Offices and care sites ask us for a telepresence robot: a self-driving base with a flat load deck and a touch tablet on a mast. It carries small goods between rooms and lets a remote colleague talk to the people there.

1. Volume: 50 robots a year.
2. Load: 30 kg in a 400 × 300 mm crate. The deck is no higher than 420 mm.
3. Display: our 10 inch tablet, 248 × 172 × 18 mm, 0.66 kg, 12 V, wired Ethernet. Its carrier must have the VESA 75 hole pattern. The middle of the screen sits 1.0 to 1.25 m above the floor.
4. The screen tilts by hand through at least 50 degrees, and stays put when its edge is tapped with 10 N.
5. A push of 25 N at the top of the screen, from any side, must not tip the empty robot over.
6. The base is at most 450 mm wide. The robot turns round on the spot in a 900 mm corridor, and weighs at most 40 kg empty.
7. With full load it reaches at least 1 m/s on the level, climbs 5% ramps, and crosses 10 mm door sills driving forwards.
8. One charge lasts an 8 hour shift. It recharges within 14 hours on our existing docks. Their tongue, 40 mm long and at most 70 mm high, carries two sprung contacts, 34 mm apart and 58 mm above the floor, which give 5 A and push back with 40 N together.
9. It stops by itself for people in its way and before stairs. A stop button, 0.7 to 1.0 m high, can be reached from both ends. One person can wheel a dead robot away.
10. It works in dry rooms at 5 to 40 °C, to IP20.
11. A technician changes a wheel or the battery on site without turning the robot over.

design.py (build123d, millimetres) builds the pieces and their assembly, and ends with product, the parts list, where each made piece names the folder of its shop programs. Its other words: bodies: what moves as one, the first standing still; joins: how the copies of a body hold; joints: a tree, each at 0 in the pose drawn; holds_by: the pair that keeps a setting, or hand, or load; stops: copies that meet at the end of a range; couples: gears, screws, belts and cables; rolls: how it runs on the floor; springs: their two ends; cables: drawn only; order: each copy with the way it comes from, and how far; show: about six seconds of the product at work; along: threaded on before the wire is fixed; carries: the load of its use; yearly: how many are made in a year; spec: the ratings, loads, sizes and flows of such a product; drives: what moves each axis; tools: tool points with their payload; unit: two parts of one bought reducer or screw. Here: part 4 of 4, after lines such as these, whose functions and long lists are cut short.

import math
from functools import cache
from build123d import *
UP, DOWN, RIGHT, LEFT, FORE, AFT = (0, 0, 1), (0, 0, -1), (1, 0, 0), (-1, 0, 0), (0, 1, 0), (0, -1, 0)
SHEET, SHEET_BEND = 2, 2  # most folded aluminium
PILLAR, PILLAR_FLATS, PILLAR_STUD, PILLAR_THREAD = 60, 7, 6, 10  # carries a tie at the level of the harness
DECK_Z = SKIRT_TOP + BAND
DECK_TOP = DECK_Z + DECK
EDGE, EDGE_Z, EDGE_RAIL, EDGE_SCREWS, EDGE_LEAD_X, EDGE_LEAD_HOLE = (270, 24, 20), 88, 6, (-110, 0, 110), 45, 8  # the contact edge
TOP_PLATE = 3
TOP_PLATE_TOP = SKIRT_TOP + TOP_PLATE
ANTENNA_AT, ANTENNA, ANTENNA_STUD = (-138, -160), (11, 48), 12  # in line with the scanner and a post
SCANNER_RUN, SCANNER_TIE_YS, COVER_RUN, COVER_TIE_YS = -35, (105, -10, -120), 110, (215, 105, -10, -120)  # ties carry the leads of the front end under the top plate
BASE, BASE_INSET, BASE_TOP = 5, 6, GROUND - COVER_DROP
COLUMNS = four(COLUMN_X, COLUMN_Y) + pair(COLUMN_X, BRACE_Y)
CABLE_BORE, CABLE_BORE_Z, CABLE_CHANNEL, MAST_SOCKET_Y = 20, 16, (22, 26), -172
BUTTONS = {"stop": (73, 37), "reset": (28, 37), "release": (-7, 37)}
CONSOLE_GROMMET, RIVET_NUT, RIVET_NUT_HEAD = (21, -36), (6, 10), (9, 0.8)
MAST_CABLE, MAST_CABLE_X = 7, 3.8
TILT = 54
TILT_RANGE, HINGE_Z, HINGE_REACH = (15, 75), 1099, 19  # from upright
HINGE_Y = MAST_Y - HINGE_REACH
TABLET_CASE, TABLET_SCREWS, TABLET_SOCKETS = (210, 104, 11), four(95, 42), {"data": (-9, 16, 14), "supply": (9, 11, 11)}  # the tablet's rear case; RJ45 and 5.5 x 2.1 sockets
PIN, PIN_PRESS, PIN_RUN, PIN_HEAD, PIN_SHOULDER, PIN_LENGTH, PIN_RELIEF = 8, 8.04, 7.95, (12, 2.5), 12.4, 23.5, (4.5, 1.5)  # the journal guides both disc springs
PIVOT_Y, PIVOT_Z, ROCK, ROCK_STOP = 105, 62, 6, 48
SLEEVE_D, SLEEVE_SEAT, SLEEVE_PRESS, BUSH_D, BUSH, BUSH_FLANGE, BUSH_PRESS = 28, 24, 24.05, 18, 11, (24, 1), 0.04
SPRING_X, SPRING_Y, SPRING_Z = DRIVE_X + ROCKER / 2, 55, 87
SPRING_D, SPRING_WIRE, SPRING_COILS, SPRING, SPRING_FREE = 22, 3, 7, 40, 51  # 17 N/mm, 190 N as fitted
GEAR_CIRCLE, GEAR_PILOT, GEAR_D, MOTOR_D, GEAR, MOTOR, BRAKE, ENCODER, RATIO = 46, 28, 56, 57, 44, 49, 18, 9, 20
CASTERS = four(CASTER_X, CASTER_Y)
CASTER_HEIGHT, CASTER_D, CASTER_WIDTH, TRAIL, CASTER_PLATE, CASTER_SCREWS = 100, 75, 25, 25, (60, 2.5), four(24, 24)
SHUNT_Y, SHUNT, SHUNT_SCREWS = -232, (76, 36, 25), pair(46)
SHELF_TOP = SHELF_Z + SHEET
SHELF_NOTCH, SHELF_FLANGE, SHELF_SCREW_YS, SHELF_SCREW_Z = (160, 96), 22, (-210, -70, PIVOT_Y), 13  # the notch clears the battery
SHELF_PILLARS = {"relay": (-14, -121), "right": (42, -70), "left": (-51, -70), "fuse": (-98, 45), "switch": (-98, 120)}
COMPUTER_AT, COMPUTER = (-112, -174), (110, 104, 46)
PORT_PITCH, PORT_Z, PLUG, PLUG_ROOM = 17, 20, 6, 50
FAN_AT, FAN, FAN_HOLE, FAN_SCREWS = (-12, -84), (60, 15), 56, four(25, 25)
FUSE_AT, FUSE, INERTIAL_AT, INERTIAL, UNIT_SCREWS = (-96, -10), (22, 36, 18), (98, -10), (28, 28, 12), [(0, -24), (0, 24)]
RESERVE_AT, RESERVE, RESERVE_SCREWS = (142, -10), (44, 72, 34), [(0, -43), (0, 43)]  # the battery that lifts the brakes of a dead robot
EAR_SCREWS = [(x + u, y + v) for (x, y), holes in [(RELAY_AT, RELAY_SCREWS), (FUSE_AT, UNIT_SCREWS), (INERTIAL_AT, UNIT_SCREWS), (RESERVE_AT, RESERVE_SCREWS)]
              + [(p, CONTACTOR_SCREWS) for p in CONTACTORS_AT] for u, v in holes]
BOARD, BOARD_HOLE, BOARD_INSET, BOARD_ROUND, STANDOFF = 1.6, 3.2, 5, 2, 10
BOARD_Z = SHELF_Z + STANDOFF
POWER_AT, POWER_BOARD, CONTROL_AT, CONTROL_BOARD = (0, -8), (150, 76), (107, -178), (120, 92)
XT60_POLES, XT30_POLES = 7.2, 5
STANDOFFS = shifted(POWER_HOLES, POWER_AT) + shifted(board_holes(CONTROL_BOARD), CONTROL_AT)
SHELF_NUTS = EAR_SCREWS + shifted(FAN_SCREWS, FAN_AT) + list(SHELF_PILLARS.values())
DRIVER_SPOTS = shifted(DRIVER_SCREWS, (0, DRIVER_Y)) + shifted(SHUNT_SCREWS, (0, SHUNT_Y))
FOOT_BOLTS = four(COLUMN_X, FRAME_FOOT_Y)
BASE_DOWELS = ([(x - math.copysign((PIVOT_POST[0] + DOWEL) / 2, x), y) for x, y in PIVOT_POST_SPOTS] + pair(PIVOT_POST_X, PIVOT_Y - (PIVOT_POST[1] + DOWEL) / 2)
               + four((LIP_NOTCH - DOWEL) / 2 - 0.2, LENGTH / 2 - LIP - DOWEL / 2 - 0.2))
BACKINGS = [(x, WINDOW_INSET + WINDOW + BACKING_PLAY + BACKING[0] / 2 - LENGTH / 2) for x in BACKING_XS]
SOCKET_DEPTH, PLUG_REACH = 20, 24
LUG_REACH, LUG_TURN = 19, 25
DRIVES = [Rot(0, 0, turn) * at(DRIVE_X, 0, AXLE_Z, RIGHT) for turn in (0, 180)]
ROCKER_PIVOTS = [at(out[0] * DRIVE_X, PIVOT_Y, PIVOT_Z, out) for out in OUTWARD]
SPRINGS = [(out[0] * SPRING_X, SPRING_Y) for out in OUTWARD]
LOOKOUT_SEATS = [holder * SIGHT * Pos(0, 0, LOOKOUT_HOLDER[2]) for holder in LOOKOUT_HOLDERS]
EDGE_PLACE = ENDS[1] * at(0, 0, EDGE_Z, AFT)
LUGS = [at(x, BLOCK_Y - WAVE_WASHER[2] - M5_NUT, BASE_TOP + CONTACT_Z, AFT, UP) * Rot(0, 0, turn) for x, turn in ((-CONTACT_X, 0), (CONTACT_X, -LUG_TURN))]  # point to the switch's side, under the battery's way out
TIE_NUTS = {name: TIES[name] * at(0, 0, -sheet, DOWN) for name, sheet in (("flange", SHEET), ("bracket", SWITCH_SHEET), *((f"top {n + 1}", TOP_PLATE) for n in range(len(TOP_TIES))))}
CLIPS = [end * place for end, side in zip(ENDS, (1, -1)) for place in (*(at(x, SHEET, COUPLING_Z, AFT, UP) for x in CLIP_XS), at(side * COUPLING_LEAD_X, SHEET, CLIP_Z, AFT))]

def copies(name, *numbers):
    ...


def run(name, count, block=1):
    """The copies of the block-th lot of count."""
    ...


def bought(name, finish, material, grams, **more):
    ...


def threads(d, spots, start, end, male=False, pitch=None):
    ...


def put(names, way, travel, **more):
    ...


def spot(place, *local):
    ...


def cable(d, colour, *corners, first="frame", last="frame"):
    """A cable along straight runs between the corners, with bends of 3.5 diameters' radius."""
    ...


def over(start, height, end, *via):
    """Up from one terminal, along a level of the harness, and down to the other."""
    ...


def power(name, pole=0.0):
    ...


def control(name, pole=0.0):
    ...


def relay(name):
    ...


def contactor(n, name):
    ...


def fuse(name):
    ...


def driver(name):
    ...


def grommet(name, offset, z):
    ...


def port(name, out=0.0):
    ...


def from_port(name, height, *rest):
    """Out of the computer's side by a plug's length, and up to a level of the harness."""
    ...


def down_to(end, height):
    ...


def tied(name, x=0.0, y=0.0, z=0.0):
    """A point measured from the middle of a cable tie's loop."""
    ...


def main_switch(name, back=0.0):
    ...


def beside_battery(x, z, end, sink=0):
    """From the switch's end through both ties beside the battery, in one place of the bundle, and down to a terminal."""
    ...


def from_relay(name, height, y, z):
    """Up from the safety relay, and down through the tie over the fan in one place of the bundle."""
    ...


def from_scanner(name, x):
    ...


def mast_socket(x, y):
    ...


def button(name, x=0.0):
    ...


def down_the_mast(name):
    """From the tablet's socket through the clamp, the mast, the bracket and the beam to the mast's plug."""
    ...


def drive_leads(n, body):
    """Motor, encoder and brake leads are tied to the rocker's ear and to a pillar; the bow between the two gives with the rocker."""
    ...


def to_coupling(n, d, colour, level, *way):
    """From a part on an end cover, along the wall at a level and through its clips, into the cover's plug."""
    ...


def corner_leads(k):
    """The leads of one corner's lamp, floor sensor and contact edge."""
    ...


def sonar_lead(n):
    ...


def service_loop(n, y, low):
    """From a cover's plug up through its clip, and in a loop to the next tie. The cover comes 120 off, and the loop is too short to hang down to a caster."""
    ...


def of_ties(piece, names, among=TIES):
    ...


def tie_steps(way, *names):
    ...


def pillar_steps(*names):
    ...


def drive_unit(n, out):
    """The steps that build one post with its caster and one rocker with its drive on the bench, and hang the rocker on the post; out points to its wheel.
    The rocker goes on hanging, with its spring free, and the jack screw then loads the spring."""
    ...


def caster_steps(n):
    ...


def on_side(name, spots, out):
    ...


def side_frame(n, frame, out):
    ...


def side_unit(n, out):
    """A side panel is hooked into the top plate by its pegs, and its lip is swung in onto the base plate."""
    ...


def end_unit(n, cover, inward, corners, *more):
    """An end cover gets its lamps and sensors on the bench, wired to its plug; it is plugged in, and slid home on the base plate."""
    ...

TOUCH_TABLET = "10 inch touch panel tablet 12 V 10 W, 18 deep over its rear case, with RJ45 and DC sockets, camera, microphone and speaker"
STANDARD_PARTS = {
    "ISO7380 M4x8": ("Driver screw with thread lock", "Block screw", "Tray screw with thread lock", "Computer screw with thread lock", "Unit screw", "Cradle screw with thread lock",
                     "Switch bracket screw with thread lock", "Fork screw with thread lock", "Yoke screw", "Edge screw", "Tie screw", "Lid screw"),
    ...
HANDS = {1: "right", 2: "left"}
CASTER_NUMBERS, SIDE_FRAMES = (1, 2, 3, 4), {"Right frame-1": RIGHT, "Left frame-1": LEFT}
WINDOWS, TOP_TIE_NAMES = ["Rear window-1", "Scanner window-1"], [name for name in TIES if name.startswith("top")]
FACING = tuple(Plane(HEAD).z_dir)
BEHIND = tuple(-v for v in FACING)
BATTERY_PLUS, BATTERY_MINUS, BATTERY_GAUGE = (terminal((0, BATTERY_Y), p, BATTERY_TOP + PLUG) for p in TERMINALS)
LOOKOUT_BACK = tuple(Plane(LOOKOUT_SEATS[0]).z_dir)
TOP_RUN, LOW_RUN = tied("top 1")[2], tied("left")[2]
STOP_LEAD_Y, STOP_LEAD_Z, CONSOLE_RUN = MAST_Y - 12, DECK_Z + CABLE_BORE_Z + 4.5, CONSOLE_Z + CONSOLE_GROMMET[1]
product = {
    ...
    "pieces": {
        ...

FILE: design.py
        "Floor sensor": bought("infrared distance sensor 20 to 150 mm, analogue, 5 V", "black plastic", "ABS", 4),
        "Lookout sensor": bought("time-of-flight range sensor, 8 x 8 zones over 45 degrees, 2 m, I2C with set address, 5 V", "black plastic", "FR4", 2),
        "Tablet": bought(TOUCH_TABLET, "white plastic", "ABS", 540, threads=threads(3, TABLET_SCREWS, -TABLET_CASE[2], 7 - TABLET_CASE[2])),
        "Tablet screen": bought(TOUCH_TABLET, "#0b0f18 plastic", "glass", 120),
        "Light pipe": bought("light pipe 5 x 9.5", "#6fd0a0 plastic", "PC", 0.2),  # ends at the status lamp in the side of the tablet's rear case
        "Grommet": bought("rubber grommet for a 28 mm hole in 2 mm sheet", "black rubber", "rubber", 3),
        "Mast socket": bought("hybrid panel socket M23, Ethernet and 10 poles, bush M22 with locating lug", "nickel", "brass C360", 45, threads=threads(22, [(0, 0)], -TOP_PLATE, -10, True, 1) + threads(23, [(0, 0)], 15, 3, True, 1)),
        "Mast plug": bought("angled hybrid plug M23, Ethernet and 10 poles", "black plastic", "PA6", 50, threads=threads(23, [(0, 0)], 3, 15.5, pitch=1)),
        "Cover plug": bought("14-pole keyed plug and socket on a self-adhesive base", "black plastic", "PA6", 12),
        "Cover peg": bought("self-clinching pilot pin 4 x 8 with cone point", "stainless steel", "stainless steel 304", 0.7),
        "Rivet nut": bought("blind rivet nut M4, flat head", "zinc steel", "steel", 1.3, threads=threads(4, [(0, 0)], RIVET_NUT_HEAD[1], -RIVET_NUT[1])),
        "Cable clip": bought("self-adhesive wire saddle, opening 20 x 10", "white plastic", "PA6", 2),
        "Cable tie": bought("screw-mount cable tie 4.6 wide, hole for M4", "black plastic", "PA6", 1),
        "Pillar": bought("hexagon pillar M4 x 60, male and female, 7 across flats", "zinc steel", "steel", 19, threads=threads(4, [(0, 0)], 0, -PILLAR_STUD, male=True) + threads(4, [(0, 0)], PILLAR, PILLAR - PILLAR_THREAD)),
        "Clamp pad": bought("self-adhesive rubber pad 18 x 8 x 1.5", "black rubber", "rubber", 0.3),
        "Cable lug": bought("crimp ring terminal M5, 2.5 mm2", "tin", "copper", 2),
        "Disc spring": bought("disc spring 18 x 8.2 x 0.7, 400 N as set", "blackened steel", "spring steel", 1),
        "Bracket screw": {"bought": "ISO4762 M6x25", "finish": "blackened steel"},
        "Mast screw": {"bought": "ISO4762 M6x25", "finish": "blackened steel"},
        **{name: {"bought": size, **({"finish": "zinc steel"} if "screw" in name else {})} for size, names in STANDARD_PARTS.items() for name in names}},
    "bodies": {
        "frame": ["Base plate-1"],
        **{f"{hand} rocker": [f"{name}-{n}" for name in ("Rocker", "Pivot sleeve", "Seat pin", "Spring seat", "Cable tie", "Tie screw", "Gearbox case", "Motor stator", "Motor brake", "Motor encoder")]
           + run("Pivot bush", 2, n) + run("Gearbox screw with thread lock", 4, n) for n, hand in HANDS.items()},
        **{f"{hand} wheel": [f"{name}-{n}" for name in ("Gearbox output", "Wheel hub", "Tyre", "Bearing spacer", "Hub key", "Wheel washer", "Wheel screw with thread lock")] for n, hand in HANDS.items()},
        **{f"{hand} rotor": [f"Motor rotor-{n}"] for n, hand in HANDS.items()},
        **{f"caster {part} {n}": [f"Caster {part}-{n}"] for n in CASTER_NUMBERS for part in ("fork", "wheel")},
        "head": ["Right yoke-1", "Left yoke-1", "Tablet tray-1", "Tablet-1", "Tablet screen-1", "Light pipe-1", *run("Insert", 4, 2), *run("Yoke screw", 4), *run("Tablet screw", 4)]},
    "joins": [
        # Nuts, pegs and standoffs are clinched: the sheet flows into their knurl and groove
        *([nut, "Caster bridge-1", "press"] for nut in run("Caster nut", 8) + run("Bridge nut", 4)),
        *([nut, frame, "press"] for frame, out in SIDE_FRAMES.items() for nut in on_side("Foot nut", FOOT_BOLTS, out) + on_side("Post nut", COLUMNS, out)),
        *([name, f"Side panel-{n}", "press"] for n in HANDS for name in (*run("Cover peg", 2, n), f"Cover nut-{7 - n}")),
        *([nut, cover, "press"] for n, cover in enumerate(("Front cover-1", "Rear cover-1"), 1) for nut in run("Cover nut", 2, n)),
        *([name, "Shelf-1", "press"] for name in run("Shelf nut", len(SHELF_NUTS)) + run("Flange nut", 2 * len(SHELF_SCREW_YS)) + run("Standoff", len(STANDOFFS))),
        *([nut, "Mast-1", "crimp"] for nut in run("Rivet nut", 4)),
        *([nut, "Scanner cradle-1", "press"] for nut in run("Cradle nut", 4)),
        *([nut, "Switch bracket-1", "press"] for nut in run("Switch bracket nut", 2)),
        *([f"Tie nut-{n}", {"flange": "Shelf-1", "bracket": "Switch bracket-1"}.get(name, "Top plate-1"), "press"] for n, name in enumerate(TIE_NUTS, 1)),
        *([standoff, "Top plate-1", "press"] for standoff in run("Window standoff", len(BACKINGS))),
        *([insert, piece, "press"] for n, piece in ((1, "Mast cap-1"), (2, "Tablet tray-1"), (3, "Button console-1")) for insert in run("Insert", 4, n)),  # knurled and melted in
        *([bush, f"Pivot sleeve-{n}", "press"] for n in HANDS for bush in run("Pivot bush", 2, n)),
        *([f"{inner}-{n}", f"{outer}-{n}", "press"] for n in HANDS for inner, outer in (("Pivot sleeve", "Rocker"), ("Seat pin", "Rocker"), ("Rocker stop pin", "Pivot post"))),
        *([dowel, "Base plate-1", "press"] for dowel in run("Frame dowel", len(BASE_DOWELS))),
        *([dowel, "Mast beam-1", "press"] for dowel in run("Bracket dowel", 2)),
        *([pin, "Hinge fork-1", "press"] for pin in run("Hinge pin", 2) + run("Stop pin", 2)),
        *([clip, cover, "glue"] for n, cover in enumerate(("Rear cover-1", "Front cover-1"), 1) for clip in run("Cable clip", len(CLIPS) // 2, n)),
        *([window, "Top plate-1", "glue"] for window in WINDOWS),  # their tabs are bedded in silicone
        ["Clamp pad-1", "Cable clamp-1", "glue"],
        ["Light pipe-1", "Tablet tray-1", "glue"],
        ["Tablet screen-1", "Tablet-1", "glue"],  # sold as one unit, on its maker's foam tape
        *([f"Tyre-{n}", f"Wheel hub-{n}", "glue"] for n in HANDS),
        *([f"Buffer-{n}", f"Rocker stop pin-{n}", "glue"] for n in HANDS),
        *([name, "Rear cover-1", "glue"] for name in ("Lens-3", "Lens-4", "Corner edge-3", "Corner edge-4", "Sonar holder-1", "Cover plug-1")),
        *([name, "Front cover-1", "glue"] for name in ("Lens-1", "Lens-2", "Corner edge-1", "Corner edge-2", "Sonar holder-2", "Cover plug-2", *run("Lookout holder", 2)))],
    "joints": [
        *(joint for n, hand in HANDS.items() for joint in (
            {"name": f"{hand} rocker", "type": "hinge", "on": "frame", "moves": f"{hand} rocker", "at": spot(ROCKER_PIVOTS[n - 1], 0, 0, BUSH / 2), "axis": RIGHT, "range": [-ROCK, ROCK], "holds_by": "load"},
            {"name": f"{hand} wheel", "type": "hinge", "on": f"{hand} rocker", "moves": f"{hand} wheel", "at": spot(DRIVES[n - 1], 0, 0, -3), "axis": LEFT},
            {"name": f"{hand} rotor", "type": "hinge", "on": f"{hand} rocker", "moves": f"{hand} rotor", "at": spot(DRIVES[n - 1], 0, 0, -GEAR - 3), "axis": LEFT})),
        *(joint for n, (x, y) in enumerate(CASTERS, 1) for joint in (
            {"name": f"caster swivel {n}", "type": "hinge", "on": "frame", "moves": f"caster fork {n}", "at": [x, y, CASTER_HEIGHT - 11], "axis": UP},
            {"name": f"caster roll {n}", "type": "hinge", "on": f"caster fork {n}", "moves": f"caster wheel {n}", "at": [x, y - TRAIL, CASTER_D / 2], "axis": LEFT})),
        {"name": "head tilt", "type": "hinge", "on": "frame", "moves": "head", "at": [0, HINGE_Y, HINGE_Z], "axis": RIGHT, "range": [TILT - TILT_RANGE[1], TILT - TILT_RANGE[0]],
         "holds_by": ["Friction washer-1", "Right yoke-1"]}],
    "stops": [
        *({"joint": f"{hand} rocker", "at": end, "between": [f"Rocker-{n}", f"Buffer-{n}"]} for n, hand in HANDS.items() for end in (-ROCK, ROCK)),
        *({"joint": "head tilt", "at": TILT - end, "between": ["Right yoke-1", "Stop pin-1"]} for end in TILT_RANGE)],
    "springs": [{"copy": f"Rocker spring-{n}", "from": [f"{hand} rocker", [*SPRINGS[n - 1], SPRING_Z]], "to": ["frame", [*SPRINGS[n - 1], SPRING_Z + SPRING]]} for n, hand in HANDS.items()],
    "couples": [{"follows": f"{hand} rotor", "drive": f"{hand} wheel", "ratio": RATIO, "between": [f"Motor rotor-{n}", f"Gearbox output-{n}"], "unit": True} for n, hand in HANDS.items()],
    "drives": [{"joint": f"{hand} wheel", "by": [f"Motor stator-{n}", f"Motor rotor-{n}"], "rated": 3, "peak": 8, "speed": 900, "brake": True} for n, hand in HANDS.items()],
    "rolls": {"along": FORE, "wheels": [[f"{hand} wheel", f"Tyre-{n}"] for n, hand in HANDS.items()] + [[f"caster roll {n}", f"Caster wheel-{n}"] for n in CASTER_NUMBERS]},
    "tools": [{"on": "Deck-1", "at": [0, 0, DECK_TOP], "payload_kg": 30}],
    "carries": [{"on": ["Deck-1"], "newtons": 300}],
    # Rails
    #   25.6 V (29.2 V on charge), 20 A at peak: battery, 30 A main fuse, main switch, power board.
    #   The charging contacts feed that rail 5 A through the main switch's second pole, an ideal diode and a fuse: switched off, the robot is dead on its dock too.
    #   It takes 65 W standing and 24 W more at full speed with its load; nine tenths of the pack's 819 Wh last 8.2 hours.
    #   Battery rail for the drives, 16 A at peak: power board, contactor 1, contactor 2, motor driver. The shunt regulator on the driver burns what a full or parted battery won't take.
    #   Battery rail, fused on the power board: computer 1 A.
    #   24 V regulated, 2.5 A: converter on the power board, for safety relay, scanner and contactor coils 0.42 A, brakes 0.5 A, fan, lamps, control board and reserve battery 0.25 A.
    #   12 V, 2 A: converter on the power board, for the tablet.   5 V, 1 A: converter on the control board, for its controller, watchdog and sensors.
    # Loads and inputs
    #   Motors with their Hall sensors, and encoders: one lead each to the motor driver, which the control board commands by a serial line.
    #   Stop loop, two channels: safety relay, stop button, contact edges, watchdog relay of the control board. The watchdog drops 0.1 s after the controller's last pulse,
    #   which it withholds when the computer falls silent. The safety relay drops both contactors, the driver's enable input and the brakes' supply; the computer stays on.
    #   After that, only the reset button arms it again, through the mirror contacts of both contactors.
    #   Protective field: the scanner's two outputs go straight to the safety relay, which reads both wheels' speed from the driver's encoder outputs and picks the field.
    #   It is 500 wide, and reaches 850 ahead at 1.0 m/s, 350 up to 0.6 m/s, and 150 ahead or behind up to 0.3 m/s; it frees the drives by itself 2 s after it is clear.
    #   Only under 0.1 m/s, for the dock, is it off: a stop then takes 10 of the contact edge's 14.
    #   The controller holds the robot to 1.0 m/s, and to 0.5 m/s on ramps; the safety relay's speed monitor cuts the drives above 1.1 m/s.
    #   Brakes: one lead each to the control board, which lifts them from the safety relay's contact. The release button lifts them from the reserve battery while it is held.
    #   Each end cover has one plug to the control board, for its two lamps, its sonar, its two floor sensors and its contact edges, which are wired in series; the front one also for both lookouts.
    #   The control board also switches the fan, and reads the safety relay and the dock's voltage.
    #   Scanner, inertial unit, battery gauge and control board: USB to the computer.   Tablet: Ethernet to the computer.   Antenna: coaxial lead to the computer.
    #   Sockets of different rails or signals differ in family or in their number of poles.
    "cables": [
        cable(5, "red", *over(BATTERY_PLUS, 265, fuse("in"))),
        cable(5, "red", main_switch("battery"), main_switch("battery", 20), *beside_battery(-2.6, 2.3, fuse("out"))),
        cable(5, "red", main_switch("load"), main_switch("load", 20), *beside_battery(2.6, 2.3, power("battery", -XT60_POLES / 2))),
        cable(5, "black", *over(BATTERY_MINUS, 265, power("battery", XT60_POLES / 2))),
        cable(5, "red", *over(power("drives", XT60_POLES / 2), 245, contactor(1, "front"), (85, -15))),
        cable(5, "red", *over(contactor(1, "rear"), 245, contactor(2, "rear"))),
        cable(5, "red", *over(contactor(2, "front"), 253, grommet("drives", (5, -2), 125), (100, -70)), *down_to(driver("plus"), 90)),
        cable(5, "black", *over(power("drives", -XT60_POLES / 2), 212, grommet("drives", (-4, 2), 125)), *down_to(driver("minus"), 90)),
        cable(4, "red", *over(driver("shunt"), 85, (0, SHUNT_Y, BASE_TOP + SHUNT[2] + PLUG))),
        cable(4, "red", *(spot(LUGS[1], 0, LUG_REACH + y, 3) for y in (0, 9)), (tied("bracket", 2.2)[0], *spot(LUGS[1], 0, LUG_REACH + 9, 3)[1:]), tied("bracket", 2.2, 0, -14),
              tied("bracket", 2.2, 0, 14), tied("bracket", 2.2, -55, 14), main_switch("dock", 28), main_switch("dock")),
        cable(4, "red", main_switch("charge"), main_switch("charge", 20), *beside_battery(-2.6, -2.5, power("charger", XT30_POLES / 2))),
        cable(4, "black", spot(LUGS[0], 0, LUG_REACH, 3), (tied("bracket", -2.6)[0], *spot(LUGS[0], 0, LUG_REACH, 3)[1:]), tied("bracket", -2.6, 0, -14), tied("bracket", -2.6, 0, 14),
              tied("bracket", -16, -62, 14), *beside_battery(2.6, -2.5, power("charger", -XT30_POLES / 2), 20)),
        cable(4, "black", *from_port("power", LOW_RUN, (port("power", PLUG_ROOM)[0], -100, LOW_RUN), tied("left", 2.5, -16), tied("left", 2.5, 8), *down_to(power("computer"), LOW_RUN))),
        cable(4, "black", *down_to(power("control"), LOW_RUN - 3)[::-1], tied("right", 0, 12, -3), tied("right", 0, -42, -3), *down_to(control("power"), LOW_RUN - 3)),
        cable(4, "blue", *from_relay("coil 1", 276, 2.4, 2.4), *down_to(contactor(1, "coil"), 243)),
        cable(4, "blue", *from_relay("coil 2", 276, -2.4, 2.4), (60, -116, 250), *down_to(contactor(2, "coil"), 266)),
        cable(5, "grey", *from_relay("control", 267, 2.4, -2.6), (60, -120, 235), *down_to(control("relay"), 235)),
        cable(3.5, "grey", *from_relay("speed", 267, -2.6, -2.4), *(grommet("signals", (-5, -5), z) for z in (235, 120)), *down_to(driver("speed"), 90)),
        cable(3.5, "grey", *over(control("driver"), 200, grommet("signals", (3, -3), 120), (70, -128)), *down_to(driver("control"), 90)),
        cable(3, "black", *over(control("fan"), 205, (*FAN_AT, SHELF_TOP + FAN[1]), (50, -122))),
        cable(3, "red", *over(control("reserve"), 232, (*RESERVE_AT, SHELF_TOP + RESERVE[2] + PLUG), (152, -88))),
        cable(4, "grey", port("control"), port("control", 35), (CONTROL_AT[0] - CONTROL_BOARD[0] / 2 - 30, port("control")[1], BOARD_Z + BOARD + 6), (CONTROL_AT[0] - CONTROL_BOARD[0] / 2, port("control")[1], BOARD_Z + BOARD + 6)),
        cable(4, "grey", *from_scanner("data", 2.5), tied("top 3", 2.5, -14), *from_port("scanner", 250, (-32, -180, 250))[::-1]),
        cable(5, "yellow", *from_scanner("field", -2.5), tied("top 2", -2.5, -14), *down_to(relay("scanner"), TOP_RUN)),
        cable(4, "grey", *from_port("gauge", LOW_RUN, (-40, -190, LOW_RUN), tied("left", -2.5, 14), (-22, 10, 255), *down_to(BATTERY_GAUGE, 262))),
        cable(4, "grey", *from_port("inertial", LOW_RUN + 2, tied("right", -2.4, -16, 2), tied("right", -2.4, 55, 2), *down_to((*INERTIAL_AT, SHELF_TOP + INERTIAL[2] + PLUG), LOW_RUN))),
        cable(2.5, "black", (*ANTENNA_AT, TOP_PLATE_TOP - ANTENNA_STUD), (*ANTENNA_AT, SHELF_TOP + COMPUTER[2])),
        *(cable(MAST_CABLE, "black", *down_the_mast(name), first="head") for name in TABLET_SOCKETS),
        cable(5, "yellow", button("reset"), *((x, y, CONSOLE_RUN) for x, y in (button("reset")[:2], (BUTTONS["reset"][0], STOP_LEAD_Y))), (BUTTONS["reset"][0], STOP_LEAD_Y, CONSOLE_RUN - 60),
              (0, STOP_LEAD_Y, DECK_Z + 100), (0, STOP_LEAD_Y, STOP_LEAD_Z), (0, MAST_SOCKET_Y - PLUG_REACH, STOP_LEAD_Z)),
        *(cable(3, "yellow", *over(button(name), CONSOLE_RUN, button("reset", x))) for name, x in (("stop", 6), ("release", -6))),
        cable(5, "black", *from_port("tablet", 235, mast_socket(-3, 4))),
        cable(4, "black", *down_to(mast_socket(4, 3), LOW_RUN + 2)[::-1], tied("right", 2.4, -16, 2), tied("right", 2.4, 10, 2), *down_to(power("tablet"), LOW_RUN + 2)),
        cable(5, "yellow", *over(mast_socket(1, -5), 235, control("mast"))),

        *(lead for n, hand in HANDS.items() for lead in drive_leads(n, f"{hand} rocker")),
        *(lead for k in (1, 2, 3, 4) for lead in corner_leads(k)),
        *(sonar_lead(n) for n in (1, 2)),
        *(to_coupling(2, 3, "grey", 7.5, spot(seat, 0, 0, BOARD + PLUG), *(spot(seat, x, 0, BOARD + PLUG + z) for x, z in ((0, 8), (out, 24)))) for seat, out in zip(LOOKOUT_SEATS, (-18, 18))),
        to_coupling(2, 3, "yellow", -11.5, *(spot(EDGE_PLACE, EDGE_LEAD_X, 0, -z) for z in (SHEET + 2, SHEET + 14))),
        cable(6, "grey", *service_loop(1, tied("flange")[1], 155), tied("flange", z=44), *down_to(control("rear cover"), 225)),
        cable(6, "grey", *service_loop(2, 250, 205), (COVER_RUN, 250, TOP_RUN), tied(TOP_TIE_NAMES[-1], y=-16), *down_to(control("front cover"), TOP_RUN - 12))],
    "order": [
        {"put": ["Base plate-1"]}, put(run("Frame dowel", len(BASE_DOWELS)), UP, 20),
        *drive_unit(1, RIGHT), *drive_unit(2, LEFT),
        # The driver's leads are plugged in as it goes on, while it is open from above
        put(["Motor driver-1", "Shunt regulator-1"], UP, 150), put(run("Driver screw with thread lock", len(DRIVER_SPOTS)), UP, 40), *pillar_steps("drive 1", "drive 2"),
        {"group": "charging", "steps": [{"put": ["Charging block-1"]}, put(run("Charging contact", 2), FORE, 35), put(run("Contact washer", 2), AFT, 20), put(run("Contact nut", 2), AFT, 20),
                                        put(run("Cable lug", 2), AFT, 20), put(run("Contact nut", 2, 2), AFT, 20)]},
        put("@charging", UP, 60), put(run("Block screw", 2), UP, 50),
        {"group": "bridge", "steps": [{"put": ["Caster bridge-1"]}, put(run("Caster nut", 8), UP, 10), put(run("Bridge nut", 2), LEFT, 10), put(run("Bridge nut", 2, 2), RIGHT, 10), *caster_steps(3), *caster_steps(4)]},
        *side_frame(1, "Right frame-1", RIGHT), put("@bridge", AFT, 130), put(copies("Frame screw with thread lock", 4, 5), RIGHT, 20),
        *side_frame(2, "Left frame-1", LEFT), put(copies("Frame screw with thread lock", 9, 10), LEFT, 20),
        put("Battery tray-1", UP, 60), put(run("Tray screw with thread lock", 4), UP, 30), put("Battery mat-1", UP, 40), put(run("Tie rod", 2), UP, 20), put(run("Tie rod nut", 2), UP, 200),
        put("Battery-1", UP, 200), put("Battery clamp-1", UP, 30), put(run("Clamp nut", 2), UP, 20),
        {"group": "shelf", "steps": [
            {"put": ["Shelf-1"]}, put(run("Shelf nut", len(SHELF_NUTS)), DOWN, 10), put(run("Flange nut", 3), LEFT, 10), put(run("Flange nut", 3, 2), RIGHT, 10),
            put(run("Standoff", len(STANDOFFS)), DOWN, 15), put(run("Grommet", 2), UP, 15), put("Tie nut-1", FORE, 10), *tie_steps(AFT, "flange"),
            put(["Computer-1", "Safety relay-1", "Main fuse-1", "Inertial unit-1", "Reserve battery-1", "Contactor-1", "Contactor-2", "Fan-1", "Power board-1", "Control board-1"], UP, 40),
            put(run("Computer screw with thread lock", 4), DOWN, 15), put(run("Unit screw", len(EAR_SCREWS)) + run("Fan screw", 4) + run("Board screw", len(STANDOFFS)), UP, 90),
            *pillar_steps(*SHELF_PILLARS)]},
        put("@shelf", AFT, 350), put(run("Shelf screw", 4), UP, 30), put(copies("Frame screw with thread lock", 1, 2, 3), RIGHT, 20), put(copies("Frame screw with thread lock", 6, 7, 8), LEFT, 20),
        # The leads from below are drawn up through the grommets, and the shelf is wired from above
        {"group": "scanner", "steps": [{"put": ["Scanner cradle-1"]}, put(run("Cradle nut", 4), DOWN, 20), put("Laser scanner-1", UP, 30), put(run("Scanner screw", 4), DOWN, 15)]},
        {"group": "switch", "steps": [{"put": ["Switch bracket-1"]}, put(run("Switch bracket nut", 2), DOWN, 10), put("Tie nut-2", FORE, 10), *tie_steps(AFT, "bracket"),
                                      put("Main switch-1", AFT, 40), put("Panel nut-1", FORE, 25)]},
        {"group": "top", "steps": [{"put": ["Top plate-1"]}, put(of_ties("Tie nut", TOP_TIE_NAMES, TIE_NUTS), UP, 10), put(run("Window standoff", len(BACKINGS)), DOWN, 35),
                                   put("Mast socket-1", UP, 25), put("Panel nut-2", DOWN, 25), put("Antenna-1", UP, 20), put("Antenna nut-1", DOWN, 20),
                                   put("@scanner", DOWN, 50), put(run("Cradle screw with thread lock", 4), UP, 15), put("@switch", DOWN, 20), put(run("Switch bracket screw with thread lock", 2), UP, 15),
                                   *tie_steps(DOWN, *TOP_TIE_NAMES)]},
        # The top plate comes with its leads, which are plugged in and tied through the open ends and the side frames' windows
        put("@top", UP, 110), put(run("Deck post", len(COLUMNS)), UP, 20),
        {"group": "beam", "steps": [{"put": ["Mast beam-1"]}, put(run("Bracket dowel", 2), AFT, 15)]},
        put("@beam", UP, 20), put("Deck bar-1", UP, 20), put(run("Post screw", len(COLUMNS)), UP, 90),
        put(WINDOWS, UP, 80),
        {"group": "cap", "steps": [{"put": ["Mast cap-1"]}, put(run("Insert", 4), FORE, 15)]},
        {"group": "clamp", "steps": [{"put": ["Cable clamp-1"]}, put("Clamp pad-1", FORE, 15)]},
        {"group": "hinge", "steps": [
            {"put": ["Hinge fork-1"]},
            *(step for n, yoke, out, inward in ((1, "Right yoke-1", RIGHT, LEFT), (2, "Left yoke-1", LEFT, RIGHT)) for step in (
                {"put": [f"Hinge pin-{n}"], "path": [[(PIN_LENGTH + 3) * inward[0], 0, 0], [0, -40, 0]]}, put(f"Stop pin-{n}", out, 15), put(f"Friction washer-{n}", out, 25), put(yoke, out, 25),
                put(f"Friction washer-{n + 2}", out, 25), put(f"Thrust washer-{n}", out, 25), put(f"Disc spring-{n}", out, 25), put(f"Disc spring-{n + 2}", out, 25),
                put(f"Thrust washer-{n + 2}", out, 25), put(f"Hinge washer-{n}", out, 25), put(f"Hinge nut-{n}", out, 25)))]},
        {"group": "head", "steps": [
            {"put": ["Tablet tray-1"]}, put(run("Insert", 4, 2), BEHIND, 15), put("Light pipe-1", LEFT, 15), put(["Tablet-1", "Tablet screen-1"], FACING, 25), put(run("Tablet screw", 4), BEHIND, 25),
            put("@hinge", BEHIND, 15), put(run("Yoke screw", 4), BEHIND, 45)]},
        {"group": "console", "steps": [{"put": ["Button console-1"]}, put(run("Insert", 4, 3), UP, 15)]},
        {"group": "lid", "steps": [
            {"put": ["Console lid-1"]}, put(["Emergency stop switch-1", "Emergency stop button-1"], UP, 25), put(["Reset button-1", "Brake release button-1"], UP, 25), put(copies("Panel nut", 3, 4, 5), DOWN, 20)]},
        # The mast is wired on the bench: the console's lead and both of the tablet's are drawn through the open tube and out of its bore, before foot, cap and clamp go on
        {"group": "mast", "steps": [
            {"put": ["Mast-1"]}, put(run("Rivet nut", 4), FORE, 15), put("Grommet-3", FORE, 15), put("@console", FORE, 20), put(run("Console screw", 4), FORE, 70), put("@lid", UP, 30), put(run("Lid screw", 4), UP, 30),
            put("Mast foot-1", DOWN, 55), put("Mast bracket-1", FORE, 20), put(run("Mast screw", 4), FORE, 45),
            put("@cap", UP, 50), put("Neck plate-1", FORE, 20), put(run("Neck screw", 4), FORE, 20), put("@clamp", AFT, 40), put(run("Clamp screw", 2), AFT, 40),
            put("@head", AFT, 60), put(run("Fork screw with thread lock", 4), FORE, 20)]},
        # Its plug, crimped on last, is laid into the beam's open channel
        put("@mast", AFT, 40), put(run("Bracket screw", 4), AFT, 40), put("Mast plug-1", UP, 30),
        *side_unit(1, RIGHT), *side_unit(2, LEFT),
        *end_unit(1, "Rear cover-1", FORE, (3, 4)),
        *end_unit(2, "Front cover-1", AFT, (1, 2), put("Contact edge-1", FORE, 20), put(run("Edge screw", len(EDGE_SCREWS)), AFT, 20),
                  put(run("Lookout holder", 2), AFT, 40), put(run("Lookout sensor", 2), LOOKOUT_BACK, 10), put(run("Lookout screw", 4), LOOKOUT_BACK, 10)),
        put("Deck-1", UP, 60), put(run("Long deck screw", 4) + run("Deck screw", 2), UP, 45)],
    "show": [
        {"move": {"head tilt": TILT - TILT_RANGE[0]}, "seconds": 0.8},
        {"light": True, "seconds": 0.3},
        {"move": {"roll": 700}, "seconds": 1.8},
        {"move": {f"caster swivel {n}": 180 for n in CASTER_NUMBERS}, "seconds": 0.5},
        {"move": {"roll": 0}, "seconds": 2.4},
        {"move": {"head tilt": 0}, "seconds": 0.6}],
    "spec": {"grams": 35000, "volts": 25.6, "watts": 90, "run_hours": 8, "ip": 20, "use": "indoor", "celsius": [5, 40], "mates": [["Tablet tray-1", "VESA 75"]]},
}
